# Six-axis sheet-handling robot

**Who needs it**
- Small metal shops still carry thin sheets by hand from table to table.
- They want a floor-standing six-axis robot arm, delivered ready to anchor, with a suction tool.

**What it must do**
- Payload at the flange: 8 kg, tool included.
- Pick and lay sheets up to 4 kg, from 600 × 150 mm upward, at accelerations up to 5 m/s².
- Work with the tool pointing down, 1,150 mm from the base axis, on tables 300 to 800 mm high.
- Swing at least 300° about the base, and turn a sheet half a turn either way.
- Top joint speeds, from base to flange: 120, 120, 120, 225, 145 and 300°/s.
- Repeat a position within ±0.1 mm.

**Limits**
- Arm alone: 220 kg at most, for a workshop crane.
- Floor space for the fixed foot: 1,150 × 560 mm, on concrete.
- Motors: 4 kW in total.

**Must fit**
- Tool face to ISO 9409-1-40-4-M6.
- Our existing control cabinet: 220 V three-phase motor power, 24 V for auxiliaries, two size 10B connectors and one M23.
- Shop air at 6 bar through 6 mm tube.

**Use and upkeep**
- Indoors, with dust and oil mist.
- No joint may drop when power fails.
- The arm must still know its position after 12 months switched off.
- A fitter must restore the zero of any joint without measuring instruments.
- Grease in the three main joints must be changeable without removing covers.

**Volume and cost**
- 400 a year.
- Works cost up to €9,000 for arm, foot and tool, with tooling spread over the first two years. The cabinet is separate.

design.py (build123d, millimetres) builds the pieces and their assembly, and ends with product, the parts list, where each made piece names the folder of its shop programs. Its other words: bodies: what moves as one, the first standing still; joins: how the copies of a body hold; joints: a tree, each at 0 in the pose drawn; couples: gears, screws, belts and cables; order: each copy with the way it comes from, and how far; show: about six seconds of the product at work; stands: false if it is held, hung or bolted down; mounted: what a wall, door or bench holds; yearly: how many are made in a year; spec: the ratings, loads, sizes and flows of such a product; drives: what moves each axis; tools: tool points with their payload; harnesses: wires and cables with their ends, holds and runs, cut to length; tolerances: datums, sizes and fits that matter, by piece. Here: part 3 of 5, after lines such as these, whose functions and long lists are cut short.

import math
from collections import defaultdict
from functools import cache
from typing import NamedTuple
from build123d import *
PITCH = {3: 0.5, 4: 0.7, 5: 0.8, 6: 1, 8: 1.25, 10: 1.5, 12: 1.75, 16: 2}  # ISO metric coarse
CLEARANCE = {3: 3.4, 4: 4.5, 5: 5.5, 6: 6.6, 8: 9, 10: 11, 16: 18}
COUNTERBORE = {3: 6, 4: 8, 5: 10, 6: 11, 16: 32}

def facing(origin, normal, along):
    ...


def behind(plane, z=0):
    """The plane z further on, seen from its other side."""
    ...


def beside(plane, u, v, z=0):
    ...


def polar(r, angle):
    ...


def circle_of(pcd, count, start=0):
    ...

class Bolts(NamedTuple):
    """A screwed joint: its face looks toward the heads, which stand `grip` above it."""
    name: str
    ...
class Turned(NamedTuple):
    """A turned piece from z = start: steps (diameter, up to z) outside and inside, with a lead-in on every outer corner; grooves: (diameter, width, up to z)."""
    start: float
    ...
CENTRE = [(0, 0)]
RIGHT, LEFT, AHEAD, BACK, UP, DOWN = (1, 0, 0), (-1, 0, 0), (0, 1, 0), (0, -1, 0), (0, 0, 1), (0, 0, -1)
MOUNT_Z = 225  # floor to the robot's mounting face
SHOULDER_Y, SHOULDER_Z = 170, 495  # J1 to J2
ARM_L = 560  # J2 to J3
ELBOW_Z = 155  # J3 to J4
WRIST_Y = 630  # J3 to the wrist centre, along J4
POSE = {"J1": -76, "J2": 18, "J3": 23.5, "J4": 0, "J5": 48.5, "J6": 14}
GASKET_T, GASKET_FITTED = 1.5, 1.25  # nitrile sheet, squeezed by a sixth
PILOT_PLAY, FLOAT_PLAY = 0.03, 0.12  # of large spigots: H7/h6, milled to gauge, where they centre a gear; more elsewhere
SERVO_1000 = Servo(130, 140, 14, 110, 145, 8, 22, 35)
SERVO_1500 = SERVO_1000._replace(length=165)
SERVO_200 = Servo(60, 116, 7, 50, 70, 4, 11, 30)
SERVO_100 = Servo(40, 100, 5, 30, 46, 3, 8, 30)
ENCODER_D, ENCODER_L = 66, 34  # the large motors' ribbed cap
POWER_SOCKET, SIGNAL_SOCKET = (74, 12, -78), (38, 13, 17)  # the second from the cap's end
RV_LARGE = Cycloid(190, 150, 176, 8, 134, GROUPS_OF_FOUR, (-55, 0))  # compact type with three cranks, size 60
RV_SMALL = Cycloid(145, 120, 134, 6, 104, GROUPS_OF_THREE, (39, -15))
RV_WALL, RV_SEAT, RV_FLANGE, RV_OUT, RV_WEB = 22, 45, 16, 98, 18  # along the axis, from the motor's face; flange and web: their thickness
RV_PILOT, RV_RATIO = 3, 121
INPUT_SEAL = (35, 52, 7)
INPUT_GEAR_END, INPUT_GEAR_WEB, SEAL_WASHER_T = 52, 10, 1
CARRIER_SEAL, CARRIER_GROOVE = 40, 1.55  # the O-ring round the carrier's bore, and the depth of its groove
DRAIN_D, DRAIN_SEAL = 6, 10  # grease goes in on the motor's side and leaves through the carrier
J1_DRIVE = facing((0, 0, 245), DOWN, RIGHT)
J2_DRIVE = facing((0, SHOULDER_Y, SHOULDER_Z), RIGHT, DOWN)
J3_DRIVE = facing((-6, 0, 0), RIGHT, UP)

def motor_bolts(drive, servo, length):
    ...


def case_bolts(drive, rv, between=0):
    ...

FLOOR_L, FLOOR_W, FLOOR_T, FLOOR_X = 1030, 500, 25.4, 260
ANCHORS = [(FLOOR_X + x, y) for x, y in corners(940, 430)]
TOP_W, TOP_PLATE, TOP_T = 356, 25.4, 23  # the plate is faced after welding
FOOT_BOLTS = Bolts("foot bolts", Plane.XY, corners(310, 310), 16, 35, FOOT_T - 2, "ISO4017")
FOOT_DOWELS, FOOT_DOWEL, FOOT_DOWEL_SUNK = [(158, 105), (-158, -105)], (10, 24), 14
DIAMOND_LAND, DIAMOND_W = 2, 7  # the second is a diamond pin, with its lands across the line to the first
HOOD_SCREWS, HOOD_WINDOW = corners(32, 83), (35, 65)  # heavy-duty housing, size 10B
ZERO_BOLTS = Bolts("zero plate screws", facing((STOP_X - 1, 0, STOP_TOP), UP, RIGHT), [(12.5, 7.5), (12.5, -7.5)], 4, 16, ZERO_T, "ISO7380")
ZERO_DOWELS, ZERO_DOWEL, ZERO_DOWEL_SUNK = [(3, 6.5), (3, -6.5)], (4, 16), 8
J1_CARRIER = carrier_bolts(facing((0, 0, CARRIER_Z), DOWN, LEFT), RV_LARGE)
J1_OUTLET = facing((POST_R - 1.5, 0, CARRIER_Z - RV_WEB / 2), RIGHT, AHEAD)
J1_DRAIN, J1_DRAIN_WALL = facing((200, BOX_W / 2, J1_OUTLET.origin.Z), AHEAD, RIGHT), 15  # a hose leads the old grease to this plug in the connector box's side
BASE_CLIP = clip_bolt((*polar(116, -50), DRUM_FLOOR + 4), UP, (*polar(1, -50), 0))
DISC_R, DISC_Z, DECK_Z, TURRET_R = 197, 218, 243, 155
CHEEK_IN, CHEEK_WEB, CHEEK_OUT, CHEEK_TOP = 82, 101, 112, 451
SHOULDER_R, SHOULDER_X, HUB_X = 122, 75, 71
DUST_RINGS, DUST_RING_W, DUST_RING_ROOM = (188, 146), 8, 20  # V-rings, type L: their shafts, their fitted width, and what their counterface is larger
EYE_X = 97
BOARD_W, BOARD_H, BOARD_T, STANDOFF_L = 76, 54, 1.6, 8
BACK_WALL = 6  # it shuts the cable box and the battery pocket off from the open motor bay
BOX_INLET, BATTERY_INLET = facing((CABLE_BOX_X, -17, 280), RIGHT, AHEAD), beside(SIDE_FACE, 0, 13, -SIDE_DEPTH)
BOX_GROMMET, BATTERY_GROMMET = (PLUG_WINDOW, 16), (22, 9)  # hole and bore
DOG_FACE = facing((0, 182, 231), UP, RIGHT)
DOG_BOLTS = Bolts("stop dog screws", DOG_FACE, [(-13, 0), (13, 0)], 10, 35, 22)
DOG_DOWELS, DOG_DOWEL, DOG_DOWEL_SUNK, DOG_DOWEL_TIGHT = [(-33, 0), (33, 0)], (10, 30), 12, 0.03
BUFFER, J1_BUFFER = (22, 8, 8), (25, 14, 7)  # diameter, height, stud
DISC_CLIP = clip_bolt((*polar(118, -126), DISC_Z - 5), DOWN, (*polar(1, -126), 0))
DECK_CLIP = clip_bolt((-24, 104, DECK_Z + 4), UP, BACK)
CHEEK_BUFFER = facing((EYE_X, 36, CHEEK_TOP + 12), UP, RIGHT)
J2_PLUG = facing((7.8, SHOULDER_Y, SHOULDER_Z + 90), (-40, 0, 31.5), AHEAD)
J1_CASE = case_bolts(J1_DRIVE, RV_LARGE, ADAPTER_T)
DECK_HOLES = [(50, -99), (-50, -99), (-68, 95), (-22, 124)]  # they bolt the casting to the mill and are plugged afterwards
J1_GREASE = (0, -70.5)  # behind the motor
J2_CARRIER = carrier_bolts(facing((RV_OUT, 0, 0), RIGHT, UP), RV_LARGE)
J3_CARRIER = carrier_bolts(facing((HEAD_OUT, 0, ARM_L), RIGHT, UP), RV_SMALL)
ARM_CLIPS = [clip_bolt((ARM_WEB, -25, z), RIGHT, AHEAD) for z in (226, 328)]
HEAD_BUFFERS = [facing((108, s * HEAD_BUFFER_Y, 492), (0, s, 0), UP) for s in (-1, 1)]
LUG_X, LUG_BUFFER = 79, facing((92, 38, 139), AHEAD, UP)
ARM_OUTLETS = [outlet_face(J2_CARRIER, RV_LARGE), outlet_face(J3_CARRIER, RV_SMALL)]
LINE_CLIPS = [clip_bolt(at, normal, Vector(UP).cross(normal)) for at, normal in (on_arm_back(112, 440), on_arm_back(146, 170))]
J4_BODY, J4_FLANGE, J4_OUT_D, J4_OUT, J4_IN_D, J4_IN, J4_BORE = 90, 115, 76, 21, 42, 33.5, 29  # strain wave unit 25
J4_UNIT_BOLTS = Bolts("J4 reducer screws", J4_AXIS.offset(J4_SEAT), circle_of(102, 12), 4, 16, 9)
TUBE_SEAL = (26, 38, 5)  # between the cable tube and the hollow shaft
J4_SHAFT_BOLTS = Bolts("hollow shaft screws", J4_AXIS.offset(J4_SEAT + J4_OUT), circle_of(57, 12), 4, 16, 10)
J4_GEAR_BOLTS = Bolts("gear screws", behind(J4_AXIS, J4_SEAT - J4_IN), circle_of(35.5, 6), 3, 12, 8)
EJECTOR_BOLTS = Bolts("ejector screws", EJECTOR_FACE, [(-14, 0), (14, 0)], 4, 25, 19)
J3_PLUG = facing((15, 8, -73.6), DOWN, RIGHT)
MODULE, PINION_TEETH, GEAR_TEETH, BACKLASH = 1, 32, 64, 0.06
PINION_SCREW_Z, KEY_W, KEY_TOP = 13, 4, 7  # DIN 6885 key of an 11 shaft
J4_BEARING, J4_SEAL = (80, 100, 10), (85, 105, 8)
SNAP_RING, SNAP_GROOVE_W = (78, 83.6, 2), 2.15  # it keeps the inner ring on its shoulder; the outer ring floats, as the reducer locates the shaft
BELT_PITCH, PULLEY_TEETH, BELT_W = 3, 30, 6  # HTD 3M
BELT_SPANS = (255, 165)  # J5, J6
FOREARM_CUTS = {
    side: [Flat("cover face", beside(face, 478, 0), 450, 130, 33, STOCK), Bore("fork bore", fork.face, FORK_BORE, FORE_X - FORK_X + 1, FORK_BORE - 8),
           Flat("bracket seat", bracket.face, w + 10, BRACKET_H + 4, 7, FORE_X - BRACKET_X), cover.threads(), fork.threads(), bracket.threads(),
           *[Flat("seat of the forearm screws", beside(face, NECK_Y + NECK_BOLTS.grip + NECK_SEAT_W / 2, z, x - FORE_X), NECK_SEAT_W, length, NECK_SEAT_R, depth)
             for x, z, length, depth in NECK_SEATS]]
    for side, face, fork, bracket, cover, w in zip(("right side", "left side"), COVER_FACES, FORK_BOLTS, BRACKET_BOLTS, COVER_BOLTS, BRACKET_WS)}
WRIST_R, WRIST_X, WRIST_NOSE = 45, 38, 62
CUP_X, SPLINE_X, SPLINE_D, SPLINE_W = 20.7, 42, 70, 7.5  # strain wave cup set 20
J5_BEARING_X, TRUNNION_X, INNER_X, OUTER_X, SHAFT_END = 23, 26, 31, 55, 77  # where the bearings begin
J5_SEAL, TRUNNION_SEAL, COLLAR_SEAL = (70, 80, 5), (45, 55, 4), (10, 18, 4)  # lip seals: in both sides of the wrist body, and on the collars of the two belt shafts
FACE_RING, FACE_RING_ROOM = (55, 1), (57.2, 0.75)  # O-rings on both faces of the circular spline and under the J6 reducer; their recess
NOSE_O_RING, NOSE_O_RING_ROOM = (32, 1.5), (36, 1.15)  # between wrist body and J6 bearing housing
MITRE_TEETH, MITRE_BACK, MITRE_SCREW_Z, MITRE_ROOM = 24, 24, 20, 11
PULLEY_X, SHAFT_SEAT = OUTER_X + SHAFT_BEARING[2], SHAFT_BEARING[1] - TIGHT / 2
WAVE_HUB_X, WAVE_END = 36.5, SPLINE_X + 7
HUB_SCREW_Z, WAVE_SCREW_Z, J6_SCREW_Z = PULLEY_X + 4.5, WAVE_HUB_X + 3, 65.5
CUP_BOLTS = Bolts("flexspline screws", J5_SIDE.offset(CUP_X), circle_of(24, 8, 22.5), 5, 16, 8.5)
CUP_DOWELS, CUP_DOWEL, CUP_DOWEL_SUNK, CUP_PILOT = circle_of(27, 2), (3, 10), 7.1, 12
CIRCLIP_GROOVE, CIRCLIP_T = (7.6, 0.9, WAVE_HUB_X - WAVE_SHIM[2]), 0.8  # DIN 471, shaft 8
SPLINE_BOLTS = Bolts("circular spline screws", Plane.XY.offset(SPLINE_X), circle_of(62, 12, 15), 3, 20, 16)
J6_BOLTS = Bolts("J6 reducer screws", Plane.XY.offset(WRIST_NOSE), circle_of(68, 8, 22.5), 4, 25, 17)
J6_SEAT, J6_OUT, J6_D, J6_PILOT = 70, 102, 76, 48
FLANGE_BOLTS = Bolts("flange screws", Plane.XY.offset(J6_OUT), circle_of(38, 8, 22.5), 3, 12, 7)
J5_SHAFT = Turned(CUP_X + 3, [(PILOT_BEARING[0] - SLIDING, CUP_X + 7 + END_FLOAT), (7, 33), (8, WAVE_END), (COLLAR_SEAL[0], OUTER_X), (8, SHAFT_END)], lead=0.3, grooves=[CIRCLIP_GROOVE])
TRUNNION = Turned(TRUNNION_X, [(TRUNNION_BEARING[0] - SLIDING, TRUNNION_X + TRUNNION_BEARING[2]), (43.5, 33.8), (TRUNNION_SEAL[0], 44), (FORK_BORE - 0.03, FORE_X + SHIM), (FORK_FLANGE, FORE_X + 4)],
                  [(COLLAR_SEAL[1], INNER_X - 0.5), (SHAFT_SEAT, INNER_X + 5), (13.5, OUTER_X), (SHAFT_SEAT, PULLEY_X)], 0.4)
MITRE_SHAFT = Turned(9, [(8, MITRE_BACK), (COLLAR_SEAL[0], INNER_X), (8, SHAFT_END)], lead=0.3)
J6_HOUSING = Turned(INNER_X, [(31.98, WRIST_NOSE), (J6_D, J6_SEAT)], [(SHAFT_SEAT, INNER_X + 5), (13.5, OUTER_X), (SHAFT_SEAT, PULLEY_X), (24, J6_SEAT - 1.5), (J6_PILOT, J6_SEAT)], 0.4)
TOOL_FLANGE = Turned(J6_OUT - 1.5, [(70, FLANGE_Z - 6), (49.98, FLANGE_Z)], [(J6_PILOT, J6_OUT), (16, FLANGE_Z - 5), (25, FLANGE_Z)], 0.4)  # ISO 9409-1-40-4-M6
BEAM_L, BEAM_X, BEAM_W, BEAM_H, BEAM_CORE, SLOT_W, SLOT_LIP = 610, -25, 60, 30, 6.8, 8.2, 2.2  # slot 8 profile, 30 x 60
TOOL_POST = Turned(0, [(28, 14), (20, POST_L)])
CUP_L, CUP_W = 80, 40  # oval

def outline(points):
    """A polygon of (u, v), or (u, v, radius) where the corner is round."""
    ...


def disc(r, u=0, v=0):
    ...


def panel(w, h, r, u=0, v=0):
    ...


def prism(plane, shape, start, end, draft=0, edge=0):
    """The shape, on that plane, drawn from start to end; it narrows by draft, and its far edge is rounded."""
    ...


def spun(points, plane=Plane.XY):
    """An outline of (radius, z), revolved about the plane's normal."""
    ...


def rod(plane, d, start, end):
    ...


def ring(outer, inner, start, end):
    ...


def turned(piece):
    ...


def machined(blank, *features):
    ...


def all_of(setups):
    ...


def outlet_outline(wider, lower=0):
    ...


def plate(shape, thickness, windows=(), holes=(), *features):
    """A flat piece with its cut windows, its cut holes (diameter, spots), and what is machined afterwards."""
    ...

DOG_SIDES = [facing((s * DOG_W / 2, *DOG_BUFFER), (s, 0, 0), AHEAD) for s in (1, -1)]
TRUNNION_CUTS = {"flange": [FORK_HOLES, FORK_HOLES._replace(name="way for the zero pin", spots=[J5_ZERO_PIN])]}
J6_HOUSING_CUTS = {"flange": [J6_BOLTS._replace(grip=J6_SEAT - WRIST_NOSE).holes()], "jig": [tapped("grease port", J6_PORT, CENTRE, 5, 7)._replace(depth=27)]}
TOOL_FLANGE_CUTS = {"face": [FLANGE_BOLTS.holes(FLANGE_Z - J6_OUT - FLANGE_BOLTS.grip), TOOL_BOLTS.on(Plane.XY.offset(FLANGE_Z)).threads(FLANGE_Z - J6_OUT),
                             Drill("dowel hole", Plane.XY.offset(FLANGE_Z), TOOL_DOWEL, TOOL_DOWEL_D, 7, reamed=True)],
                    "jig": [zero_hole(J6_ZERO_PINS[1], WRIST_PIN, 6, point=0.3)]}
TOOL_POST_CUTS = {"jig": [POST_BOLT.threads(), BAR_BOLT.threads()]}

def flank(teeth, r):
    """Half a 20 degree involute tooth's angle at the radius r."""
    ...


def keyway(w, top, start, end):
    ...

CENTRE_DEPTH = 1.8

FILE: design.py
HUB_KEY, HUB_KEY_L, KEYSEAT_R = 2, 10, 2.8  # DIN 6885 A 2 x 2 in the wrist's shafts of 8
HUB_KEY_TOP = KEYSEAT_R + HUB_KEY

MITRE_KEY_Z, WAVE_KEY_Z, END_KEY_Z = 18, 42.5, 67
J5_SHAFT_KEYS, MITRE_SHAFT_KEYS = (WAVE_KEY_Z, END_KEY_Z), (MITRE_KEY_Z, END_KEY_Z)


def keyseat(z):
    """The floor of a keyseat, on a shaft's +x side."""
    return facing((KEYSEAT_R, 0, z), RIGHT, UP)


def make_hub_key():
    with BuildPart() as key:
        with BuildSketch():
            SlotOverall(HUB_KEY_L, HUB_KEY)
        extrude(amount=HUB_KEY)
    return key.part


def hub_keyway():
    return keyway(HUB_KEY, HUB_KEY_TOP + 0.2, 0, SHAFT_END)


def with_keyseats(shaft, places):
    with BuildPart() as piece:
        add(shaft)
        add([keyseat(z).location * make_hub_key() for z in places], mode=Mode.SUBTRACT)
    return piece.part


def centre_hole():
    return spun([(0, SHAFT_END - CENTRE_DEPTH), (CENTRE_DEPTH * math.tan(math.pi / 6), SHAFT_END), (0, SHAFT_END)])


def make_j5_shaft():
    return with_keyseats(turned(J5_SHAFT) - centre_hole(), J5_SHAFT_KEYS)


def make_mitre_shaft():
    return with_keyseats(turned(MITRE_SHAFT) - centre_hole(), MITRE_SHAFT_KEYS)


def make_trunnion():
    return machined(turned(TRUNNION), *all_of(TRUNNION_CUTS))


def make_j6_bearing_housing():
    return machined(turned(J6_HOUSING), *all_of(J6_HOUSING_CUTS))


def make_tool_flange():
    return machined(turned(TOOL_FLANGE), *all_of(TOOL_FLANGE_CUTS))


def make_tool_post():
    return machined(turned(TOOL_POST), *all_of(TOOL_POST_CUTS))


# ================================================================ Bought parts
HEADS = {3: (5.5, 2.5), 4: (7, 3), 5: (8.5, 4), 6: (10, 5), 8: (13, 6), 10: (16, 8)}  # ISO 4762: head, key


def hexagon(across, start, end):
    return prism(Plane.XY, outline(circle_of(across / math.cos(math.pi / 6), 6)), start, end)


def bores(spots, d, start, end):
    return [rod(beside(Plane.XY, *spot), d, start, end) for spot in spots]


def cross_bore(d, z):
    return rod(facing((0, 0, z), RIGHT, AHEAD), d, 0, 30)


def unit(solids, rooms=()):
    with BuildPart() as piece:
        for solid in solids:
            add(solid)
        for room in rooms:
            add(room, mode=Mode.SUBTRACT)
    return piece.part


def make_screw(kind, m, length):
    shank = [(0, -length), (m / 2 - 0.4, -length), (m / 2, 0.4 - length)]
    if kind == "ISO4762":
        head, key = HEADS[m]
        return unit([spun(shank + [(m / 2, 0), (head / 2, 0), (head / 2, 0.9 * m), (0.45 * head, m), (0, m)])], [hexagon(key, 0.45 * m, m)])
    if kind == "ISO7380":
        return unit([spun(shank + [(m / 2, 0), (0.95 * m, 0), (0.95 * m, 0.1 * m), (0.65 * m, 0.55 * m, 0.45 * m), (0, 0.55 * m)])], [hexagon(0.625 * m, 0.2 * m, m)])
    if kind == "ISO10642":
        return unit([spun(shank + [(m / 2, -0.62 * m), (1.12 * m, 0), (0, 0)])], [hexagon(m * 2 / 3, -0.42 * m, 0)])
    if kind == "ISO4026":
        return unit([spun(shank + [(m / 2, 0), (0, 0)])], [hexagon(m / 2, -m / 2, 0)])
    return unit([spun(shank + [(m / 2, 0), (0, 0)]), hexagon(1.5 * m, 0, 10) & spun([(0, 0), (14, 0), (14, 8.5), (12, 10), (0, 10)])])


def make_floor_anchor():
    """Stud, washer and nut."""
    return unit([turned(Turned(-FLOOR_T, [(16, 24)], lead=1)), rod(Plane.XY, 30, 0, 3), hexagon(24, 3, 17.8)])


def make_earth_stud():
    return unit([turned(Turned(-5.5, [(4, 0.5)], lead=0.3)), rod(Plane.XY, 8.5, 0, 0.5), hexagon(7, 0.5, 3.3)])


def make_dowel(d, length):
    return turned(Turned(0, [(d, length)], lead=0.1 * d))


def make_diamond_pin():
    d, length = FOOT_DOWEL
    half = [(DIAMOND_LAND / 2, -d / 2), (DIAMOND_W / 2, 0), (DIAMOND_LAND / 2, d / 2)]
    reliefs = [outline([(s * x, y) for x, y in (*half, (d, d / 2), (d, -d / 2))]) for s in (1, -1)]
    return unit([make_dowel(d, length)], [prism(Plane.XY, relief, FOOT_DOWEL_SUNK, length) for relief in reliefs])


def make_bearing_ring(size, outer):
    bore, outside, width = size
    low, high = (bore + share * (outside - bore) for share in (0.32, 0.36))
    return turned(Turned(0, [(outside if outer else low, width)], [(high if outer else bore, width)], 0.2))


def make_thin_bearing_ring(size, outer):
    bore, outside, width = size
    with BuildPart() as piece:
        add(make_bearing_ring(size, outer))
        with Locations((0, 0, width / 2)):
            Torus((bore + outside) / 4, (outside - bore) / 8 + 0.02 * outer, mode=Mode.SUBTRACT if outer else Mode.ADD)
    return piece.part


def make_shaft_seal(size):
    r, h, w = size[0] / 2, (size[1] - size[0]) / 2, size[2]
    section = [(0.93, 0), (1, 0.1), (1, 0.9), (0.93, 1), (0.74, 1), (0.72, 0.28), (0.36, 0.28), (0.34, 0.92), (0.2, 0.95), (0, 0.72), (0.2, 0.28), (0.2, 0)]
    return spun([(r + a * h, b * w) for a, b in section])


def make_dust_ring(d):
    """Drawn stretched onto its seat; free, its bore is 5% smaller. Its lip is drawn 0.6 into the face that it wipes."""
    section = [(0, 0), (5, 0), (6.5, 5), (3, 5.4), (7.5, DUST_RING_W - 0.2), (7.1, DUST_RING_W + 0.6), (6, DUST_RING_W + 0.6), (0, 6)]
    return spun([(d / 2 + r, z + 1 - DUST_RING_W) for r, z in section])


def make_o_ring(bore, cord=2):
    with BuildPart() as seal:
        Torus((bore + cord) / 2, cord / 2)
    return seal.part


def make_snap_ring():
    bore, outside, thickness = SNAP_RING
    return plate(disc(outside / 2), thickness, [disc(bore / 2), panel(20, 6, 0, bore / 2)])


def make_circlip():
    """DIN 471 8 x 0.8"""
    return plate(disc(4.9, 0, 0.4) + panel(6.6, 4, 1, 0, -5), CIRCLIP_T, [disc(CIRCLIP_GROOVE[0] / 2), panel(1.8, 8, 0, 0, -4)], [(1.2, [(-2.1, -5.5), (2.1, -5.5)])])


def make_eye_bolt():
    """DIN 580 M10"""
    with BuildPart() as bolt:
        add(spun([(0, -17), (4, -17), (5, -16), (5, 0), (12.5, 0), (12.5, 4), (2.8, 8.5), (0, 8.5)]))
        with Locations(Location((0, 0, 22.8), (90, 0, 0))):
            Torus(17.5, 5)
    return bolt.part


def make_buffer(d, h, stud):
    return spun([(0, -stud), (3, -stud), (3, 0), (d / 2, 0), (d / 2, h, 2), (4, h), (4, h - 3), (0, h - 3)])


def make_grease_nipple():
    """DIN 71412 A M6"""
    return unit([spun([(0, -5.5), (3, -5.5), (3, 3), (2.2, 5), (2.2, 6), (3.25, 7.5), (2.2, 10), (0, 10)]), hexagon(7, 0, 3)])


def make_grease_plug():
    return unit([rod(Plane.XY, 10, -8, 0)], [hexagon(5, -4, 0)])


DRAIN_FITTING_L, DRAIN_HOSE_D = 22, 8


def make_drain_fitting():
    """Its taper thread seals before the hexagon seats."""
    return unit([rod(Plane.XY, 10, -6, 2), hexagon(14, 2, 9), rod(Plane.XY, 13.5, 9, DRAIN_FITTING_L)], [rod(Plane.XY, DRAIN_D, -6, DRAIN_FITTING_L)])


def large_servo_sockets(servo, side):
    """The mouths of the power and the encoder socket."""
    (px, py, pz), (sx, sy, sz) = POWER_SOCKET, SIGNAL_SOCKET
    return facing((px, side * py, pz), (0, side, 0), RIGHT), facing((sx, side * sy, sz - servo.length), (0, side, 0), RIGHT)


def make_large_servo_case(servo, side):
    rear, half = ENCODER_L - servo.length, servo.frame / 2
    power = large_servo_sockets(servo, side)[0]
    with BuildPart() as case:
        with BuildSketch():
            Rectangle(servo.frame, servo.frame)
            Circle(82, mode=Mode.INTERSECT)
        extrude(amount=-servo.flange)
        with BuildSketch(Plane.XY.offset(-servo.flange)):
            Circle(half - 6)
            with PolarLocations(0, 2, angular_range=180):
                with GridLocations(0, 8.5, 1, 7):
                    Rectangle(servo.frame - 3, 3.5)  # cooling ribs
                with GridLocations(0, 71, 1, 2):
                    RectangleRounded(servo.frame - 4, 8, 2)
        extrude(amount=rear + 10 + servo.flange)
        add(spun([(0, rear + 10), (half - 2, rear + 10), (half - 2, rear + 3, 2), (half - 11, rear + 3), (half - 12, rear, 2), (0, rear)]))
        with BuildSketch(Plane.XY.offset(rear + 1)):
            with PolarLocations(half - 11, 2, side * 45):
                RectangleRounded(22, 20, 3)  # lugs of the end shield
        extrude(amount=9)
        add(prism(facing((22, 0, -44), (0, side, 0), UP), panel(48, 30, 2), half - 20, half - 1))  # pad of the rating plate
        add(turned(Turned(-2, [(servo.spigot, 4)])))
        add(prism(Plane.YZ, panel(2 * POWER_SOCKET[1], 34, 4, 0, POWER_SOCKET[2]), half - 10, POWER_SOCKET[0] + 7.5, 0, 1))
        add(bores(circle_of(servo.pcd, 4, 45), CLEARANCE[servo.screw], -servo.flange, 0) + bores(circle_of(118, 2, side * 45), 5, rear, rear + 6), mode=Mode.SUBTRACT)
        add(turned(Turned(rear, [(15.1, rear + 8), (96, rear + 32), (72, -18), (servo.shaft + 0.1, 4)], lead=0)), mode=Mode.SUBTRACT)
        add(rod(power, 12, -9, 0) - rod(power, 8, -9, 0), mode=Mode.SUBTRACT)
    return case.part


def make_large_servo_rotor(servo):
    rear = ENCODER_L - servo.length
    shaft = turned(Turned(rear - 16, [(44, rear - 13), (15, rear + 38), (70, -20), (servo.shaft, servo.reach)]))
    return unit([shaft, keyway(6, 13.5, 10, 32)], [rod(Plane.XY, 6, servo.reach - 16, servo.reach)])


def make_large_servo_brake(servo):
    return ring(96, 15.6, ENCODER_L - servo.length + 8, ENCODER_L - servo.length + 32)


def make_large_servo_encoder(servo, side):
    with BuildPart() as cap:
        with BuildSketch(Plane.XY.offset(-servo.length)):
            Circle(ENCODER_D / 2 - 2)
            with PolarLocations(ENCODER_D / 2 - 2, 36):
                Rectangle(4, 2.4)
            add(outline([(0, side * SIGNAL_SOCKET[1]), (45, side * SIGNAL_SOCKET[1], 2), (45, 0, 3), (18, -side * 27)]))
        extrude(amount=ENCODER_L)
        add([rod(Plane.XY, 52, 4 - servo.length, 0), rod(large_servo_sockets(servo, side)[1], 8.5, -7, 0)], mode=Mode.SUBTRACT)
    return cap.part


def small_servo_sockets(servo):
    return [facing((servo.frame / 2 + 4.5, -8, z), AHEAD, UP) for z in (-40, 12 - servo.length)]


def small_servo_length(servo, start, end, socket=None):
    with BuildPart() as section:
        with BuildSketch(Plane.XY.offset(start)):
            Rectangle(servo.frame, servo.frame)
            with PolarLocations(servo.pcd / 2 + 3, 4, 45):
                RectangleRounded(2 * servo.screw + 7, 2 * servo.screw + 1, servo.screw, mode=Mode.SUBTRACT)
            Circle(servo.pcd / 2 + servo.screw, mode=Mode.INTERSECT)
        extrude(amount=end - start)
        if socket:
            add(prism(socket, panel(16, 10, 1), -8, 0))
    return section.part


def make_small_servo_case(servo):
    flange = prism(Plane.XY, panel(servo.frame, servo.frame, servo.screw + 2), -servo.flange, 0)
    body = small_servo_length(servo, 52 - servo.length, -servo.flange, small_servo_sockets(servo)[0])
    return unit([flange, body, turned(Turned(-1, [(servo.spigot, 3)]))], [rod(Plane.XY, servo.shaft + 0.1, -20, 4), rod(Plane.XY, servo.frame / 2 + 1, -servo.length, -12),
                                                                          bores(circle_of(servo.pcd, 4, 45), CLEARANCE[servo.screw], -servo.flange, 0)])


def make_small_servo_brake(servo):
    return unit([small_servo_length(servo, 24 - servo.length, 52 - servo.length)], [rod(Plane.XY, servo.shaft + 0.1, -servo.length, 0)])


def make_small_servo_encoder(servo):
    return unit([small_servo_length(servo, -servo.length, 24 - servo.length, small_servo_sockets(servo)[1])], [rod(Plane.XY, 30, 4 - servo.length, 0)])


def make_small_servo_rotor(servo):
    tail = -servo.length
    shaft = turned(Turned(tail + 12, [(26, tail + 14), (servo.shaft, tail + 53), (servo.frame / 2, -13), (servo.shaft, servo.reach)], lead=0.3))
    return unit([shaft, keyway(*((KEY_W, KEY_TOP) if servo.shaft > 8 else (HUB_KEY, HUB_KEY_TOP)), 9, 28)])


def make_cycloid_case(rv):
    outside = [(rv.body - 4, 36), (rv.body - PILOT_PLAY, 39), (rv.body - 3.2, 41.8), (rv.body - PILOT_PLAY, RV_SEAT), (rv.flange, RV_SEAT + RV_FLANGE), (rv.body, RV_OUT - 5)]
    case = turned(Turned(RV_WALL + 4, outside, [(rv.output + 0.1, 66), (rv.output - 5, 84), (rv.output + 0.1, RV_OUT - 5)], 0.3))
    return unit([case], [bores(case_bolts(Plane.XY, rv).spots, CLEARANCE[rv.screw], RV_SEAT, RV_SEAT + RV_FLANGE)])


def make_cycloid_carrier(rv):
    """With the spur wheels of its crankshafts."""
    crank = rv.output / 4 + 3
    cranks = circle_of(2 * crank, 3, 60) if rv is RV_LARGE else circle_of(2 * crank, 2)
    carrier = turned(Turned(INPUT_GEAR_END + 1, [(rv.output, 65.9), (rv.output - 5.4, 84.1), (rv.output - FLOAT_PLAY, RV_OUT)], [(26, RV_OUT)], 0.3))
    grooves = [Pos(*at) * ring(d + 5.4, d, RV_OUT - CARRIER_GROOVE, RV_OUT) for d, at in ((CARRIER_SEAL, (0, 0)), (DRAIN_SEAL, rv.drain))]
    return unit([carrier, bores(cranks, 2 * crank - 22.6, 44, INPUT_GEAR_END), bores(cranks, 16, 42, INPUT_GEAR_END + 2)],
                [bores(rv.spots, 10, RV_OUT - 20, RV_OUT), bores([rv.drain], DRAIN_D, INPUT_GEAR_END + 1, RV_OUT), grooves])


def make_input_gear():
    gear = turned(Turned(7, [(INPUT_SEAL[0], 40), (22, INPUT_GEAR_END)], [(SERVO_1000.shaft, SERVO_1000.reach), (CLEARANCE[6], SERVO_1000.reach + INPUT_GEAR_WEB),
                                                                          (COUNTERBORE[6], INPUT_GEAR_END)], 0.4))
    return unit([gear], [keyway(6, 13.8, 0, 33)])


def make_j4_reducer_housing():
    case = turned(Turned(6 - J4_IN, [(J4_BODY, 0), (J4_FLANGE, J4_UNIT_BOLTS.grip), (J4_BODY, J4_OUT - 3)], [(35.1, 2), (J4_OUT_D + 0.1, J4_OUT - 3)]))
    return unit([case], [bores(J4_UNIT_BOLTS.spots, CLEARANCE[4], 0, J4_UNIT_BOLTS.grip)])


def make_j4_reducer_output():
    return unit([turned(Turned(2.1, [(J4_OUT_D, J4_OUT)], [(35.6, J4_OUT)]))], [bores(J4_SHAFT_BOLTS.spots, 4, J4_OUT - 7, J4_OUT)])


def make_j4_reducer_input():
    return unit([turned(Turned(-J4_IN, [(J4_IN_D, 5.8 - J4_IN), (35, J4_OUT + 1)], [(J4_BORE, J4_OUT + 1)], 0.3))], [bores(J4_GEAR_BOLTS.spots, 3, -J4_IN, 5 - J4_IN)])


def make_j5_circular_spline():
    return unit([turned(Turned(SPLINE_X, [(SPLINE_D, SPLINE_X + SPLINE_W)], [(51.2, SPLINE_X + SPLINE_W)], 0.3))], [bores(SPLINE_BOLTS.spots, CLEARANCE[3], SPLINE_X, SPLINE_X + SPLINE_W)])


def make_j5_flexspline():
    z, top = CUP_X, SPLINE_X + SPLINE_W - 0.5
    cup = spun([(8, z), (16, z), (16, z + 2.2), (25.4, z + 2.2), (25.4, top), (24.6, top), (24.6, z + 3), (8, z + 3)])
    return unit([cup], [bores(CUP_BOLTS.spots, CLEARANCE[CUP_BOLTS.m], z, z + 3), bores(CUP_DOWELS, CUP_DOWEL[0], z, z + 3)])


def make_j5_wave_generator():
    return unit([turned(Turned(WAVE_HUB_X, [(20, SPLINE_X), (48.8, WAVE_END)], [(8, WAVE_END)], 0.2))], [cross_bore(3, WAVE_SCREW_Z), hub_keyway()])


def make_j6_reducer_housing():
    top = WRIST_NOSE + J6_BOLTS.grip
    case = turned(Turned(J6_SEAT - 1.3, [(J6_PILOT, J6_SEAT), (J6_D, top + 6), (73, J6_OUT - 2.5)], [(43.6, 88), (J6_PILOT + 0.1, J6_OUT - 2.5)], 0.4))
    return unit([case], [bores(J6_BOLTS.spots, CLEARANCE[4], J6_SEAT, top), bores(J6_BOLTS.spots, 9, top, J6_OUT), ring(FACE_RING[0] + 2.7, FACE_RING[0], J6_SEAT, J6_SEAT + FACE_RING_ROOM[1])])


def make_j6_reducer_output():
    return unit([spun([(0, 88.1), (20.9, 88.1), (20.9, 71), (21.6, 71), (21.6, 88.1), (J6_PILOT / 2, 88.1), (J6_PILOT / 2, J6_OUT), (0, J6_OUT)])], [bores(FLANGE_BOLTS.spots, 3, J6_OUT - 7, J6_OUT)])


def make_j6_wave_generator():
    return unit([turned(Turned(PULLEY_X, [(10.5, PULLEY_X + 1), (18, 71), (41.4, SHAFT_END)], [(8, SHAFT_END)], 0.2))], [cross_bore(4, J6_SCREW_Z), hub_keyway()])


def make_mitre_gear():
    """The cones meet at the origin; each gap has the outline of the back cone's spur gear."""
    cone, virtual, s = MODULE * MITRE_TEETH / math.sqrt(2), MITRE_TEETH * math.sqrt(2), math.sqrt(0.5)
    on_cone = lambda along, height: (s * (along + height), s * (along - height))
    side = [polar(r, 180 / virtual - flank(virtual, r) + 0.1) for r in (cone + MODULE * h for h in (-1.25, -0.6, 0, 0.55, 1.1))]
    gap = [(x - cone, y) for x, y in side] + [(x - cone, -y) for x, y in side[::-1]]
    space = Solid.make_loft([Wire.make_polygon([Vector(on_cone(cone, h)[0], y, on_cone(cone, h)[1]) * k for h, y in gap]) for k in (0.6, 1.1)], ruled=True)
    toe, heel = on_cone(0.7 * cone, -1.1), on_cone(cone, -2)
    blank = spun([(4, toe[1]), toe, on_cone(0.7 * cone, 0.7), on_cone(cone, 1), heel, (9, heel[1]), (9, MITRE_BACK), (4, MITRE_BACK)])
    return unit([blank], [[space.rotate(Axis.Z, 360 * k / MITRE_TEETH) for k in range(MITRE_TEETH)], cross_bore(4, MITRE_SCREW_Z), hub_keyway()])


PULLEY_R = PULLEY_TEETH * BELT_PITCH / (2 * math.pi) - 0.38
BELT_X = PULLEY_X + 9.15


def make_pulley(bore):
    with BuildPart() as pulley:
        add(turned(Turned(0, [(bore + 2.5, 1.5), (24, 7.5), (32, 8.5), (2 * PULLEY_R, 15.8), (32, 16.8)], [(bore, 16.8)], 0.2)))
        with BuildSketch(Plane.XY.offset(8.5)):
            with PolarLocations(PULLEY_R - 0.3, PULLEY_TEETH):
                Circle(0.98)
        extrude(amount=7.3, mode=Mode.SUBTRACT)
        add(cross_bore(4, HUB_SCREW_Z - PULLEY_X), mode=Mode.SUBTRACT)
        add(keyway(KEY_W, KEY_TOP + 0.3, 0, 17) if bore > 8 else hub_keyway(), mode=Mode.SUBTRACT)
    return pulley.part


def make_belt(span):
    with BuildPart() as belt:
        with BuildSketch():
            with Locations((span / 2, 0)):
                SlotCenterToCenter(span, 2 * PULLEY_R + 2.4)
                SlotCenterToCenter(span, 2 * PULLEY_R, mode=Mode.SUBTRACT)
        extrude(amount=BELT_W)
    return belt.part


def clip_eye(d):
    """Where the bundle lies, seen from the clip's screw."""
    return d / 2 + 9, 0, d / 2 + 1.5


def make_cable_clip(d):
    x, _, z = clip_eye(d)
    eye = facing((x, 0, z), AHEAD, RIGHT)
    return unit([rod(eye, d + 2.8, -6, 6), prism(Plane.XY, panel(x + 6, 12, 2, x / 2 - 3), 0, 2.4)], [rod(eye, d, -7, 7), rod(Plane.XY, 5.3, -1, 4)])


GLAND_L = 24


def make_conduit_gland():
    return unit([rod(Plane.XY, 32, -10, 0), hexagon(38, 0, 7), turned(Turned(6, [(39, GLAND_L)], lead=2))], [rod(Plane.XY, 25, -11, 8), rod(Plane.XY, CONDUIT_D, 8, GLAND_L)])


def make_grommet():
    lips = [prism(Plane.XY, outlet_outline(3), *span) for span in ((-9, -6.8), (1.6, 4))]
    return unit([prism(Plane.XY, outlet_outline(0.3), -8, 3), lips], [rod(Plane.XY, 15, -10, 5)])


def make_wall_grommet(hole, bore):
    return turned(Turned(-BACK_WALL - 2, [(hole + 4, -BACK_WALL), (hole + 0.4, 0), (hole + 6, 2)], [(bore, 2)]))


def make_heavy_duty_socket():
    return unit([prism(Plane.XY, panel(43, 93, 5), 0, 4), prism(Plane.XY, panel(43, 73, 5), 4, 27), prism(Plane.XY, panel(34, 57, 2), -12, 0),
                 [prism(Plane.XY, panel(34, 5, 2, 0, y), 18, 36) for y in (-39, 39)], prism(Plane.XY, panel(20, 80, 2), 18, 26),
                 [prism(Plane.XY, panel(22, 16, 3, 0, y), 31, 36) for y in (-47, 47)]], [bores(HOOD_SCREWS, CLEARANCE[4], 0, 4), bores(HOOD_SCREWS, 9, 4, 40)])


HOOD_L = 108


def make_heavy_duty_hood():
    return unit([prism(Plane.XY, panel(43, 72, 5), 27, 84, 2, 4), hexagon(30, 84, 90), turned(Turned(89, [(27, HOOD_L)], lead=3)), hexagon(28, 95, 103)])


def make_round_socket():
    return unit([rod(Plane.XY, 20, -10, 0), hexagon(25, 0, 4), rod(Plane.XY, 23, 4, 16)])


def make_round_plug():
    return turned(Turned(16, [(27, 34), (24, 52), (20, 64)], lead=1))


def make_air_union():
    return unit([rod(Plane.XY, 14, -12, 0), rod(Plane.XY, 11, -18, 16), hexagon(17, 0, 4)], [rod(Plane.XY, 4, -18, 16)])


def make_vacuum_ejector():
    """One valve feeds the nozzle; the other blows air into the cups' line, behind the non-return valve, and so lets the sheet go."""
    body = [prism(Plane.XY, panel(64, 26, 2), 0, EJECTOR_BOLTS.grip), [prism(Plane.XY, panel(9, 22, 2, x), 18, 38, 0, 1.5) for x in (-5, 5)],
            rod(facing((0, 8, 10), RIGHT, AHEAD), 10, 30, 44), rod(facing((0, 0, 10), BACK, RIGHT), 11, 10, 24)]
    return unit(body, [bores(EJECTOR_BOLTS.spots, CLEARANCE[4], 0, 20), rod(facing((0, 8, 10), RIGHT, AHEAD), 4, -2, 44), rod(facing((0, 0, 10), BACK, RIGHT), 3, -8, 24)])


TEE_ARM, TEE_Z = 19, 11


def make_hose_fitting(tee):
    run, branch = facing((0, 0, TEE_Z), RIGHT, AHEAD), facing((0, 0, TEE_Z), BACK, RIGHT)
    return unit([rod(Plane.XY, 6, -7, 0), hexagon(13, 0, 4), rod(Plane.XY, 9, 4, TEE_Z), rod(run, 12, -TEE_ARM if tee else -7, TEE_ARM), rod(branch, 11.6, 0, TEE_ARM)],
                [rod(run, 4, -TEE_ARM if tee else -3, TEE_ARM), rod(branch, 3.8, 0, TEE_ARM)])


def make_slot_nut():
    section = outline([(-7.5, -SLOT_LIP), (7.5, -SLOT_LIP), (7.5, -4.8), (4.3, -8), (-4.3, -8), (-7.5, -4.8)])
    return unit([prism(Plane.YZ, section, -9, 9), prism(Plane.XY, panel(18, SLOT_W - 0.2, 0), -3, -0.8)], [rod(Plane.XY, 6, -9, 0)])


def make_beam_cap():
    return unit([prism(Plane.XY, panel(BEAM_W, BEAM_H, 2), 0, 3, 0, 1), bores([(x, 0) for x in (-BEAM_W / 4, BEAM_W / 4)], BEAM_CORE + 0.08, -8, 0)])


STEM_TOP, STEM_L, BARB_D = -36, 19, 4.8  # the barb of a 6 x 4 hose
STEM_HEAD = (STEM_L + 4, STEM_L + 6)  # inside the cup's neck, with rubber all round


def make_cup_stem():
    """The cup is moulded round its hexagonal head, and so can neither slip off nor turn."""
    return unit([turned(Turned(STEM_TOP, [(BARB_D, -22), (8, STEM_HEAD[1])])), hexagon(13, 0, 4), hexagon(12, STEM_L - 5, STEM_L), hexagon(12, *STEM_HEAD)],
                [rod(Plane.XY, 3, STEM_TOP, STEM_HEAD[1])])


def make_suction_cup():
    """Its ribs press through the oil on a sheet."""
    seat = Plane.XY.offset(STEM_L)
    ribs = [prism(seat, panel(2, 24, 0, x), 8, 11) for x in (-28, -20, -12, 12, 20, 28)]
    hollow = prism(seat, panel(CUP_L - 2, CUP_W - 2, CUP_W / 2 - 2), 12.5, 9.5, 30) - ribs
    return unit([rod(seat, 20, 0, 9), prism(seat, panel(CUP_L, CUP_W, CUP_W / 2 - 1), 12, 7, 30)], [rod(seat, 8, -1, 10), hexagon(12, *STEM_HEAD), hollow])


def make_thin_nut():
    return unit([hexagon(13, 0, 4)], [rod(Plane.XY, 8, 0, 4)])


def make_seal_washer():
    return ring(10, 6.2, 0, SEAL_WASHER_T)


def make_shim_ring(bore, outside, thickness):
    return ring(outside, bore, 0, thickness)


def make_standoff():
    return ring(4.2, 3, 0, STANDOFF_L)


# ================================================================ Parts list
ORANGE, GRAPHITE, BLACK = "#e8680f paint", "#23262b paint", "#151517 paint"
PIECES = {}


def made(material, finish, *names):
    for name in names:
        PIECES[name] = {"folder": name.lower().replace(" ", "_"), "material": material, "finish": finish}


def bought(name, sold_as, material, finish, grams, threads=(), **more):
    PIECES[name] = {"bought": sold_as, "material": material, "finish": finish, "grams": grams, **({"threads": threads} if threads else {}), **more}


def thread(d, start, end, spots=CENTRE, male=False, pitch=0):
    return [{"male": male, "d": d, "pitch": pitch or PITCH[d], "from": [u, v, start], "to": [u, v, end]} for u, v in spots]


def cross_thread(d, z, start, end):
    return [{"male": False, "d": d, "pitch": PITCH[d], "from": [start, 0, z], "to": [end, 0, z]}]


made("mild steel S235", BLACK, "Floor plate", "Pedestal column", "Pedestal top", "Gland plate")
made("cast iron", GRAPHITE, "Base")
made("mild steel S235", GRAPHITE, "Connector plate")
made("ductile iron", ORANGE, "Turret", "Lower arm")
made("aluminium A356", ORANGE, "Cable cover", "Elbow housing", "Elbow cover", "Forearm", "Forearm cover", "Wrist body")
made("mild steel S235", ORANGE, "Side plate", "Cable box lid", "Entry plate")
made("aluminium 5052-H32", ORANGE, "Arm cover")
made("mild steel S235", "zinc steel", "Zero plate", "J5 motor bracket", "J6 motor bracket", "Cable shelf", "Union plate")
made("steel C45", "blackened steel", "Stop block", "J1 motor adapter", "J5 carrier", "Flexspline clamp")
made("alloy steel 42CrMo4", "blackened steel", "Stop dog", "Tool flange")
made("alloy steel 42CrMo4", "bright steel", "Hollow shaft", "J5 shaft", "Mitre shaft")
made("case-hardening steel 16MnCr5", "bright steel", "J4 gear", "J4 pinion")
made("aluminium 6061-T6", "aluminium", "J4 gear case", "J5 cap", "Tool adapter", "Tool post", "Post foot", "Long cup bar", "Short cup bar", "Single cup bar")
made("aluminium 6061-T6", "black anodised aluminium", "Nose ring", "J6 bearing housing", "Cable tube", "Trunnion")
made("aluminium 6063-T6", "aluminium", "Tool beam")
made("steel DC01", "bright steel", "Trunnion shim")
made("FR4", "green plastic", "Battery board")
made("rubber NBR", "black rubber", "Side gasket", "Lid gasket", "Entry gasket", "Gland gasket")

for size, servo, torque, kg in (("1 kW", SERVO_1000, 4, 7), ("1.5 kW", SERVO_1500, 6, 8.6), ("200 W", SERVO_200, 0.64, 1.3), ("100 W", SERVO_100, 0.32, 0.7)):
    large = servo.frame > 100
    sold_as = f"AC servo motor {servo.frame} frame, 220 V {size}, {torque} N m, {2500 if large else 3000} rpm rated and {3000 if large else 5000} at most, with 24 V spring brake and 17-bit absolute encoder"
    sold_as += f", ordered with short keyed and tapped shaft {servo.shaft} x {servo.reach} and spigot 4 high" if large else ", keyed shaft with seal"
    bought(f"Servo {size} stator", sold_as, "aluminium", BLACK, 580 * kg)
    bought(f"Servo {size} rotor", sold_as, "steel", "bright steel", 240 * kg, thread(6, servo.reach, servo.reach - 16) if large else ())
    bought(f"Servo {size} brake", sold_as, "steel", "grey steel", 140 * kg)
    bought(f"Servo {size} encoder", sold_as, "aluminium", BLACK, 40 * kg)
for size, rv, kind, torque, kg in (("Large", RV_LARGE, "compact size 60", 600, 9.3), ("Small", RV_SMALL, "size 20", 167, 4.7)):
    sold_as = f"cycloidal reducer {rv.flange}, {kind}, two-stage with main bearings and output seal, {RV_RATIO} to 1, {torque} N m"
    bought(f"{size} cycloidal case", sold_as, "alloy steel", "grey steel", 330 * kg)
    bought(f"{size} cycloidal carrier", sold_as, "alloy steel", "bright steel", 670 * kg - 180, thread(10, RV_OUT, RV_OUT - 20, rv.spots))
    bought(f"{size} cycloidal input gear", sold_as, "alloy steel", "bright steel", 180)
    PIECES[f"{size} O-ring"] = {"bought": f"ORING {rv.body - 3.2:g}x2"}
PIECES["Carrier O-ring"] = {"bought": f"ORING {CARRIER_SEAL}x2"}
PIECES["Drain O-ring"] = {"bought": f"ORING {DRAIN_SEAL}x2"}
for name, (bore, cord) in (("Face O-ring", FACE_RING), ("Nose O-ring", NOSE_O_RING)):
    PIECES[name] = {"bought": f"ORING {bore}x{cord}"}
bought("Seal washer", "copper sealing washer DIN7603 A 6 x 10 x 1", "copper", "copper", 0.4)
J4_UNIT = "strain wave reducer, hollow unit 25 with crossed rollers and piloted output, 50 to 1, 39 N m"
bought("J4 reducer housing", J4_UNIT, "alloy steel", "grey steel", 1400)
bought("J4 reducer output", J4_UNIT, "bearing steel", "bright steel", 420, thread(4, J4_OUT, J4_OUT - 7, J4_SHAFT_BOLTS.spots))
bought("J4 reducer input", J4_UNIT, "alloy steel", "bright steel", 200, thread(3, -J4_IN, 5 - J4_IN, J4_GEAR_BOLTS.spots))
J5_UNIT = "strain wave reducer, cup set 20 with dowel holes and keyed bore 8, 80 to 1, 34 N m"
bought("J5 circular spline", J5_UNIT, "cast iron", "grey steel", 110)
bought("J5 flexspline", J5_UNIT, "alloy steel", "bright steel", 50)
bought("J5 wave generator", J5_UNIT, "bearing steel", "bright steel", 90, cross_thread(3, WAVE_SCREW_Z, HUB_KEY_TOP + 0.2, 10))
J6_UNIT = "strain wave reducer, sealed unit 17 with crossed rollers and keyed bore 8, 50 to 1, 16 N m"
bought("J6 reducer housing", J6_UNIT, "alloy steel", "blackened steel", 390)
bought("J6 reducer output", J6_UNIT, "bearing steel", "bright steel", 200, thread(3, J6_OUT, J6_OUT - 7, FLANGE_BOLTS.spots))
bought("J6 wave generator", J6_UNIT, "bearing steel", "bright steel", 70, cross_thread(4, J6_SCREW_Z, HUB_KEY_TOP + 0.2, 9))
for name, sold_as, grams in (("J4 bearing", "thin section bearing 80 x 100 x 10, sealed, 6816-2RS", 150), ("J5 bearing", "thin section bearing 60 x 78 x 10, sealed, 6812-2RS", 104),
                             ("Trunnion bearing", "thin section bearing 40 x 52 x 7, sealed, 6808-2RS", 34), ("Shaft bearing", "miniature ball bearing 8 x 16 x 5, sealed, 688-2RS", 4),
                             ("Pilot bearing", "miniature ball bearing 5 x 13 x 4, sealed, 695-2RS", 2.4)):
    bought(f"{name} outer ring", sold_as, "bearing steel", "ground steel", 0.6 * grams)
    bought(f"{name} inner ring", sold_as, "bearing steel", "ground steel", 0.4 * grams)
for name, sold_as in (("Base dowel", "ISO2338 %dx%d" % FOOT_DOWEL), ("Tool dowel", "ISO2338 6x12"), ("Zero dowel", "ISO2338 %dx%d" % ZERO_DOWEL), ("Standoff", f"STANDOFF M3x{STANDOFF_L}"), ("Stem nut", "ISO4035 M8")):
    PIECES[name] = {"bought": sold_as}
for name, (d, length), grams in (("Dog dowel", DOG_DOWEL, 18.4), ("Cup dowel", CUP_DOWEL, 0.55)):
    bought(name, f"hardened dowel pin {d} m6 x {length}, steel, ISO 8734", "hardened steel, 60 HRC", "ground steel", grams)
bought("Diamond pin", "diamond locating pin %d x %d without shoulder, shank m6, head g6, hardened steel" % FOOT_DOWEL, "hardened steel, 60 HRC", "ground steel", 12)
bought("Hub key", "parallel key DIN6885 A 2 x 2 x 10, steel C45", "steel C45", "bright steel", 0.3)
bought("Shim ring", "shim ring 8 x 14 x 0.5, steel, DIN 988", "steel strip, cold rolled", "bright steel", 0.41)
PIECES["Bracket washer"] = {"bought": "ISO7089 M4", "finish": "zinc steel"}
bought("Grease nipple", "brass grease nipple, cone type, straight, M6", "brass", "brass", 3, thread(6, -5.5, 0, male=True))
bought("Floor anchor", "wedge anchor for concrete, size 16, complete", "steel", "zinc steel", 120)
for name, size, grams in (("Input shaft seal", INPUT_SEAL, 16), ("J4 shaft seal", J4_SEAL, 47), ("Cable tube seal", TUBE_SEAL, 6), ("J5 seal", J5_SEAL, 11), ("Trunnion seal", TRUNNION_SEAL, 6),
                          ("Collar seal", COLLAR_SEAL, 1.4)):
    bought(name, "rotary shaft seal %d x %d x %d, type A, nbr" % size, "rubber", "black rubber", grams)
bought("Snap ring", "snap ring for shafts SW 80, groove 78 x 2.15", "spring steel", "blackened steel", 11, flexible=True)
bought("Circlip", "shaft circlip DIN 471 8 x 0.8, groove 7.6 x 0.9", "spring steel", "blackened steel", 0.24, flexible=True)
bought("Drain fitting", "straight push-in fitting, taper thread M10 x 1, 8 mm tube", "brass", "nickel", 18, thread(10, -6, 2, male=True, pitch=1))
for name, d in zip(("J2 dust ring", "J3 dust ring"), DUST_RINGS):
    bought(name, f"V-ring seal VL-{round(d, -1)} for shaft {d}, nbr", "rubber", "black rubber", round(d / 7))
bought("Mitre gear", "mitre gear, module 1, 24 teeth, hardened, keyed bore 8", "steel", "bright steel", 26, cross_thread(4, MITRE_SCREW_Z, HUB_KEY_TOP + 0.2, 9))
for bore, start in ((8, HUB_KEY_TOP + 0.2), (11, KEY_TOP + 0.3)):
    bought(f"Pulley bore {bore}", f"timing pulley HTD 3M, 30 teeth, 6 mm belt, keyed bore {bore}", "aluminium 6061", "aluminium", 20, cross_thread(4, HUB_SCREW_Z - PULLEY_X, start, 12))
for name, span in zip(("J5 belt", "J6 belt"), BELT_SPANS):
    bought(name, f"timing belt round-tooth 3 mm, 6 wide, endless, {2 * span + PULLEY_TEETH * BELT_PITCH} long", "rubber", "black rubber", round(span / 32), flexible=True)
bought("Earth stud", "earth bolt M4 x 6 with captive toothed lock washer", "steel", "zinc steel", 1.7, thread(4, -5.5, 0, male=True))
bought("Eye bolt", "eye bolt DIN580 M10, 230 kg, steel C15E, zinc-plated", "forged steel C15E", "zinc steel", 100, thread(10, -17, 0, male=True))
for name, (d, h, stud), grams in (("Stop buffer", BUFFER, 9), ("J1 buffer", J1_BUFFER, 15)):
    bought(name, f"polyurethane stop buffer {d} x {h} on a steel plate with M6 stud", "steel", "#c9a45c plastic", grams, thread(6, -stud, 0, male=True))
bought("Grease plug", "taper screw plug DIN906 M10x1, steel, hexagon socket 5", "mild steel S235", "blackened steel", 3.9, thread(10, -8, 0, male=True, pitch=1))
BUNDLE_D, CONDUIT_D, LINES_D, BRANCH_D, HOSE_D = 18, 28.5, 12, 10, 6
for name, d in (("Harness clip", BUNDLE_D), ("Conduit clip", CONDUIT_D), ("Line clip", LINES_D), ("Branch clip", BRANCH_D), ("Hose clip", HOSE_D)):
    bought(name, f"P-clip {d} mm, lined steel, M5", "steel", "zinc steel", round(d / 2))

bought("Conduit gland", "conduit gland M32 x 1.5 with strain relief, nylon", "PA6", "black plastic", 20, thread(32, -10, 0, male=True, pitch=1.5))
bought("Grommet", "slit rubber grommet, slide-in, for a notch 20 wide, bore 15", "rubber", "black rubber", 4)
for name, (hole, bore), grams in (("Box grommet", BOX_GROMMET, 15), ("Battery grommet", BATTERY_GROMMET, 5)):
    bought(name, f"slit rubber grommet for a hole of {hole} in a wall of {BACK_WALL}, bore {bore}", "rubber", "black rubber", grams)
HEAVY_DUTY = "heavy-duty connector size 10B, 42 crimp contacts and earth, 250 V 10 A, with hood and gland"
bought("Heavy-duty socket", HEAVY_DUTY, "aluminium", "#8d9096 paint", 190)
bought("Heavy-duty hood", HEAVY_DUTY, "aluminium", "#8d9096 paint", 260)
bought("Round socket", "circular connector M23, 12 pins, 8 A", "brass", "nickel", 55, thread(20, -10, 0, male=True, pitch=1.5))
bought("Round plug", "circular connector M23, 12 pins, 8 A", "brass", "nickel", 110)
bought("Air union", "push-in bulkhead union M14 x 1, 6 mm tube, 10 bar", "brass", "nickel", 28, thread(14, -12, 0, male=True, pitch=1))
bought("Vacuum ejector", "vacuum ejector with supply and blow-off solenoid valves 24 V 1 W each, non-return valve and vacuum switch, 6 mm tube", "PBT-GF30", "black plastic", 85)
bought("Hose tee", "push-in tee, 6 mm tube, with M6 mounting stud", "PBT-GF30", "black plastic", 12, thread(6, -7, 0, male=True))
bought("Hose elbow", "push-in elbow, 6 mm tube, with M6 mounting stud", "PBT-GF30", "black plastic", 9, thread(6, -7, 0, male=True))
bought("Slot nut", "T-slot nut, slot 8, M6, slide-in, steel", "steel", "zinc steel", 10, thread(6, -0.8, -8))
bought("Beam cap", "end cap for slot 8 profile 30 x 60, push-in", "PA6", "black plastic", 7)
SUCTION_CUP = f"vacuum suction cup {CUP_L} x {CUP_W}, oval, flat, ribbed for oily sheet, nitrile, fixed against turning on an M8 stem with barb for 6 x 4 hose, 96 N"
bought("Cup stem", SUCTION_CUP, "brass", "nickel", 26, thread(8, -22, 0, male=True))
bought("Suction cup", SUCTION_CUP, "nitrile rubber", "black rubber", 10)

# ================================================================ Places and order of assembly
FRAMES = {"base": Pos(0, 0, MOUNT_Z) * Rot(0, 0, -90 - POSE["J1"]), "turret": Pos(0, 0, MOUNT_Z)}
FRAMES["lower arm"] = FRAMES["turret"] * Pos(0, SHOULDER_Y, SHOULDER_Z) * Rot(-POSE["J2"], 0, 0)
FRAMES["elbow"] = FRAMES["lower arm"] * Pos(0, 0, ARM_L) * Rot(-POSE["J3"], 0, 0)
FRAMES["forearm"] = FRAMES["elbow"] * Pos(0, 0, ELBOW_Z) * Rot(0, POSE["J4"], 0)
FRAMES["wrist"] = FRAMES["forearm"] * Pos(0, WRIST_Y, 0) * Rot(-90 - POSE["J5"], 0, 0)
FRAMES["flange"] = FRAMES["wrist"] * Rot(0, 0, POSE["J6"])
PLACES, BODIES, JOINS, BENCHES = defaultdict(list), defaultdict(list), [], [[]]


def spin(plane, angle):
    return Plane(plane.location * Rot(0, 0, angle))


def point(link, at):
    return [round(v, 4) for v in (FRAMES[link] * Pos(Vector(at))).position]


def way(link, along):
    return [round(v, 6) for v in (FRAMES[link] * Pos(Vector(along))).position - FRAMES[link].position]


def place(piece, link, plane=Plane.XY, body=None):
    """A copy on that plane of the link; body: what it turns with, if not with the link."""
    PLACES[piece].append(FRAMES[link] * plane.location)
    name = f"{piece}-{len(PLACES[piece])}"
    BODIES[body or link].append(name)
    return name


def step(names, link, *moves):
    """The next step of the order; its moves lead from the copies' place outward."""
    if len(moves) > 1:
        BENCHES[-1].append({"put": names, "path": [way(link, move) for move in moves]})
    elif moves and BENCHES[-1]:
        BENCHES[-1].append({"put": names, "from": way(link, Vector(moves[0]).normalized()), "travel": round(Vector(moves[0]).length)})
    else:
        BENCHES[-1].append({"put": names})
    return names


def fit(piece, link, plane=Plane.XY, travel=60, body=None, join=None):
    """A copy that comes from the side its plane's normal points to (from behind, if travel is negative); join: (copy, how)."""
    name = place(piece, link, plane, body)
    step([name], link, plane.z_dir * travel)
    if join:
        JOINS.append([name, *join])
    return name


def screw_piece(kind, m, length):
    name = {"ISO4762": "Cap screw", "ISO7380": "Button screw", "ISO4017": "Hex bolt", "ISO4026": "Set screw", "ISO10642": "Countersunk screw"}[kind] + f" M{m}x{length}"
    PIECES[name] = {"bought": f"{kind} M{m}x{length}", "finish": "zinc steel" if kind == "ISO4017" else "blackened steel"}
    return name


def fasten(bolts, link, body=None, lift=0, sideways=None):
    """sideways(u, v): the way by which a screw under an overhang is brought over its hole, `lift` above its place."""
    piece, up = screw_piece(bolts.kind, bolts.m, bolts.length), bolts.face.z_dir * (lift or bolts.length + 2)
    screws = [place(piece, link, beside(bolts.face, u, v, bolts.grip), body) for u, v in bolts.spots]
    if not sideways:
        return step(screws, link, up)
    return [step([screw], link, up, sideways(*spot)) for screw, spot in zip(screws, bolts.spots)]


def set_screw(m, link, hub, z, r, body):
    """Its tip bears on the key, whose back lies r from the hub's axis."""
    fit(screw_piece("ISO4026", m, 5), link, facing(hub.from_local_coords((r + 5, 0, z)), hub.x_dir, hub.z_dir), 12, body)


def hub_key(link, axis, z, body):
    step([place("Hub key", link, Plane(axis.location * keyseat(z).location), body)], link, axis.x_dir * 3, axis.z_dir * (30 if z > OUTER_X else -30))


def aside():
    """What follows is built on a bench of its own, until bring() fits it."""
    BENCHES.append([])


def bring(group, link, *moves):
    steps = BENCHES.pop()
    BENCHES[-1].append({"group": group, "steps": steps})
    step([f"@{group}"], link, *moves)


def bearing(name, link, plane, travel, outer, inner):
    """outer, inner: the body and the seat of each ring."""
    rings = [place(f"{name} {which} ring", link, plane, body) for which, (body, _) in (("outer", outer), ("inner", inner))]
    step(rings, link, plane.z_dir * travel)
    JOINS.extend([name, seat, "press"] for name, (_, seat) in zip(rings, (outer, inner)) if seat)


MOTORS, REDUCERS = {}, {}


def motor(joint, size, link, drive, turn=0):
    MOTORS[joint] = {part: place(f"Servo {size} {part}", link, drive) for part in ("stator", "brake", "encoder")}
    MOTORS[joint]["rotor"] = place(f"Servo {size} rotor", link, spin(drive, turn), f"{joint} rotor")
    step(list(MOTORS[joint].values()), link)


def cycloid(joint, size, link, drive, housing, output, carrier):
    """Seals and reducer go into the housing; the carrier belongs to the link `output`."""
    fit("Input shaft seal", link, drive.offset(RV_WALL - INPUT_SEAL[2] - 1), 120, join=(housing, "press"))
    aside()
    REDUCERS[joint] = step([place(f"{size} cycloidal carrier", output, carrier.face.offset(-RV_OUT)), place(f"{size} cycloidal case", link, drive)], link)[:1]
    fit(f"{size} O-ring", link, drive.offset(40.4), -30)
    fit("Carrier O-ring", output, carrier.face.offset(1 - CARRIER_GROOVE), 20)
    fit("Drain O-ring", output, beside(carrier.face, *(RV_LARGE if size == "Large" else RV_SMALL).drain, 1 - CARRIER_GROOVE), 20)
    bring(f"{joint} reducer", link, drive.z_dir * 150)


def large_motor(joint, power, size, link, drive, *moves, **screw_way):
    aside()
    motor(joint, power, link, drive)
    REDUCERS[joint].insert(0, fit(f"{size} cycloidal input gear", link, drive, 40, f"{joint} rotor"))
    fit("Seal washer", link, drive.offset(SERVO_1000.reach + INPUT_GEAR_WEB), 20, f"{joint} rotor")
    fasten(Bolts("input gear screw", drive.offset(SERVO_1000.reach), CENTRE, 6, 25, INPUT_GEAR_WEB + SEAL_WASHER_T), link, f"{joint} rotor")
    bring(f"{joint} motor", link, *(moves or [drive.z_dir * -220]))
    fasten(motor_bolts(drive, SERVO_1000, 25), link, **screw_way)


def cover(piece, link, bolts, plane=None, travel=60):
    name = fit(piece, link, plane or bolts.face, travel)
    fasten(bolts, link)
    return name


def sealed(gasket, link, bolts):
    """Lays the gasket, and gives the plane of the plate that goes on it."""
    fit(gasket, link, bolts.face, 20)
    return bolts.face.offset(GASKET_FITTED)


# Every screw and set screw goes in with medium thread locker, and every plug with thread sealant.

# Pedestal, MAG welded with fillets all round
fit("Floor plate", "base", Plane.XY.offset(-MOUNT_Z))
fit("Pedestal column", "base", Plane.XY.offset(FLOOR_T - MOUNT_Z), join=("Floor plate-1", "weld"))
fit("Pedestal top", "base", Plane.XY.offset(-TOP_T), join=("Pedestal column-1", "weld"))
for spot in ANCHORS:
    fit("Floor anchor", "base", beside(Plane.XY, *spot, FLOOR_T - MOUNT_Z), 90)
for name, spot in zip(("Base dowel", "Diamond pin"), FOOT_DOWELS):
    fit(name, "base", facing((*spot, -FOOT_DOWEL_SUNK), UP, (*spot, 0)), join=("Pedestal top-1", "press"))

# J1 is screwed together from below, and then set on the pedestal
aside()
fit("Base", "base")
BASE_HOLD = cover("Harness clip", "base", BASE_CLIP, travel=230)
DRAIN_ENDS = (J1_OUTLET, behind(J1_DRAIN, -J1_DRAIN_WALL))
for face in DRAIN_ENDS:
    fit("Drain fitting", "base", face, 20)
fit("Grease plug", "base", J1_DRAIN, 15)
aside()
fit("Turret", "turret")
for spot in DECK_HOLES:
    fit(screw_piece("ISO4026", 8, 8), "turret", beside(Plane.XY, *spot, DECK_Z - 1), 60)
cycloid("J1", "Large", "turret", J1_DRIVE, fit("J1 motor adapter", "turret", J1_DRIVE), "base", J1_CARRIER)
fasten(J1_CASE, "turret")
DISC_HOLD = cover("Harness clip", "turret", DISC_CLIP)
bring("turret", "base", (0, 0, 120))
fasten(J1_CARRIER, "base")
bring("foot", "base", (0, 0, 60))
fasten(FOOT_BOLTS, "base")
for spot in ZERO_DOWELS:
    fit("Zero dowel", "base", beside(ZERO_BOLTS.face, *spot, -ZERO_DOWEL_SUNK), 20, join=("Base-1", "press"))
cover("Zero plate", "base", ZERO_BOLTS)
for name, face in (("Box grommet", BOX_INLET), ("Battery grommet", BATTERY_INLET)):  # they close round the harness, once its plugs are through
    fit(name, "turret", face, 70)
fit("Grease plug", "turret", beside(behind(J1_DRIVE), *J1_GREASE), 200)
DECK_HOLD = cover("Branch clip", "turret", DECK_CLIP, travel=200)
# The motor's front right screw lies under the shoulder: it takes a bit socket on a 75 extension, with the ratchet above the motor
large_motor("J1", "1 kW", "Large", "turret", J1_DRIVE, (0, 0, 53), (0, -70, 0), (0, 0, 20), (0, -260, 0), lift=127, sideways=lambda u, v: (0, -280, 0))
for spot in DOG_DOWELS:
    fit("Dog dowel", "turret", beside(DOG_FACE, *spot, -DOG_DOWEL_SUNK), 20, join=("Turret-1", "press"))
cover("Stop dog", "turret", DOG_BOLTS)
for side in DOG_SIDES:
    fit("J1 buffer", "turret", Plane(DOG_FACE.location * side.location), 20)
fit("Stop buffer", "turret", CHEEK_BUFFER, 20)
for x, angle in ((-EYE_X, 90), (EYE_X, 0)):
    fit("Eye bolt", "turret", spin(beside(Plane.XY, x, 0, CHEEK_TOP), angle))

# J2
cycloid("J2", "Large", "turret", J2_DRIVE, "Turret-1", "lower arm", J2_CARRIER)
fasten(case_bolts(J2_DRIVE, RV_LARGE), "turret")
aside()
fit("Lower arm", "lower arm")
for name, z in (("J2 dust ring", 0), ("J3 dust ring", ARM_L)):
    fit(name, "lower arm", facing((HUB_X, 0, z), LEFT, UP), 20, join=("Lower arm-1", "press"))
for face in (*HEAD_BUFFERS, LUG_BUFFER):
    fit("Stop buffer", "lower arm", face, 20)
ARM_HOLDS = [cover("Conduit clip", "lower arm", clip) for clip in ARM_CLIPS]
LINE_HOLDS = [cover("Line clip", "lower arm", clip) for clip in LINE_CLIPS]
bring("lower arm", "lower arm", (150, 0, 0))
fasten(J2_CARRIER, "lower arm")
large_motor("J2", "1.5 kW", "Large", "turret", J2_DRIVE)
fit("Grease plug", "turret", J2_PLUG, 15)
for face in ARM_OUTLETS:
    fit("Grease plug", "lower arm", face, 15)

# J3
aside()
fit("Elbow housing", "elbow")
cycloid("J3", "Small", "elbow", J3_DRIVE, "Elbow housing-1", "lower arm", J3_CARRIER)
fasten(case_bolts(J3_DRIVE, RV_SMALL), "elbow")
fit("Grease plug", "elbow", J3_PLUG, 15)
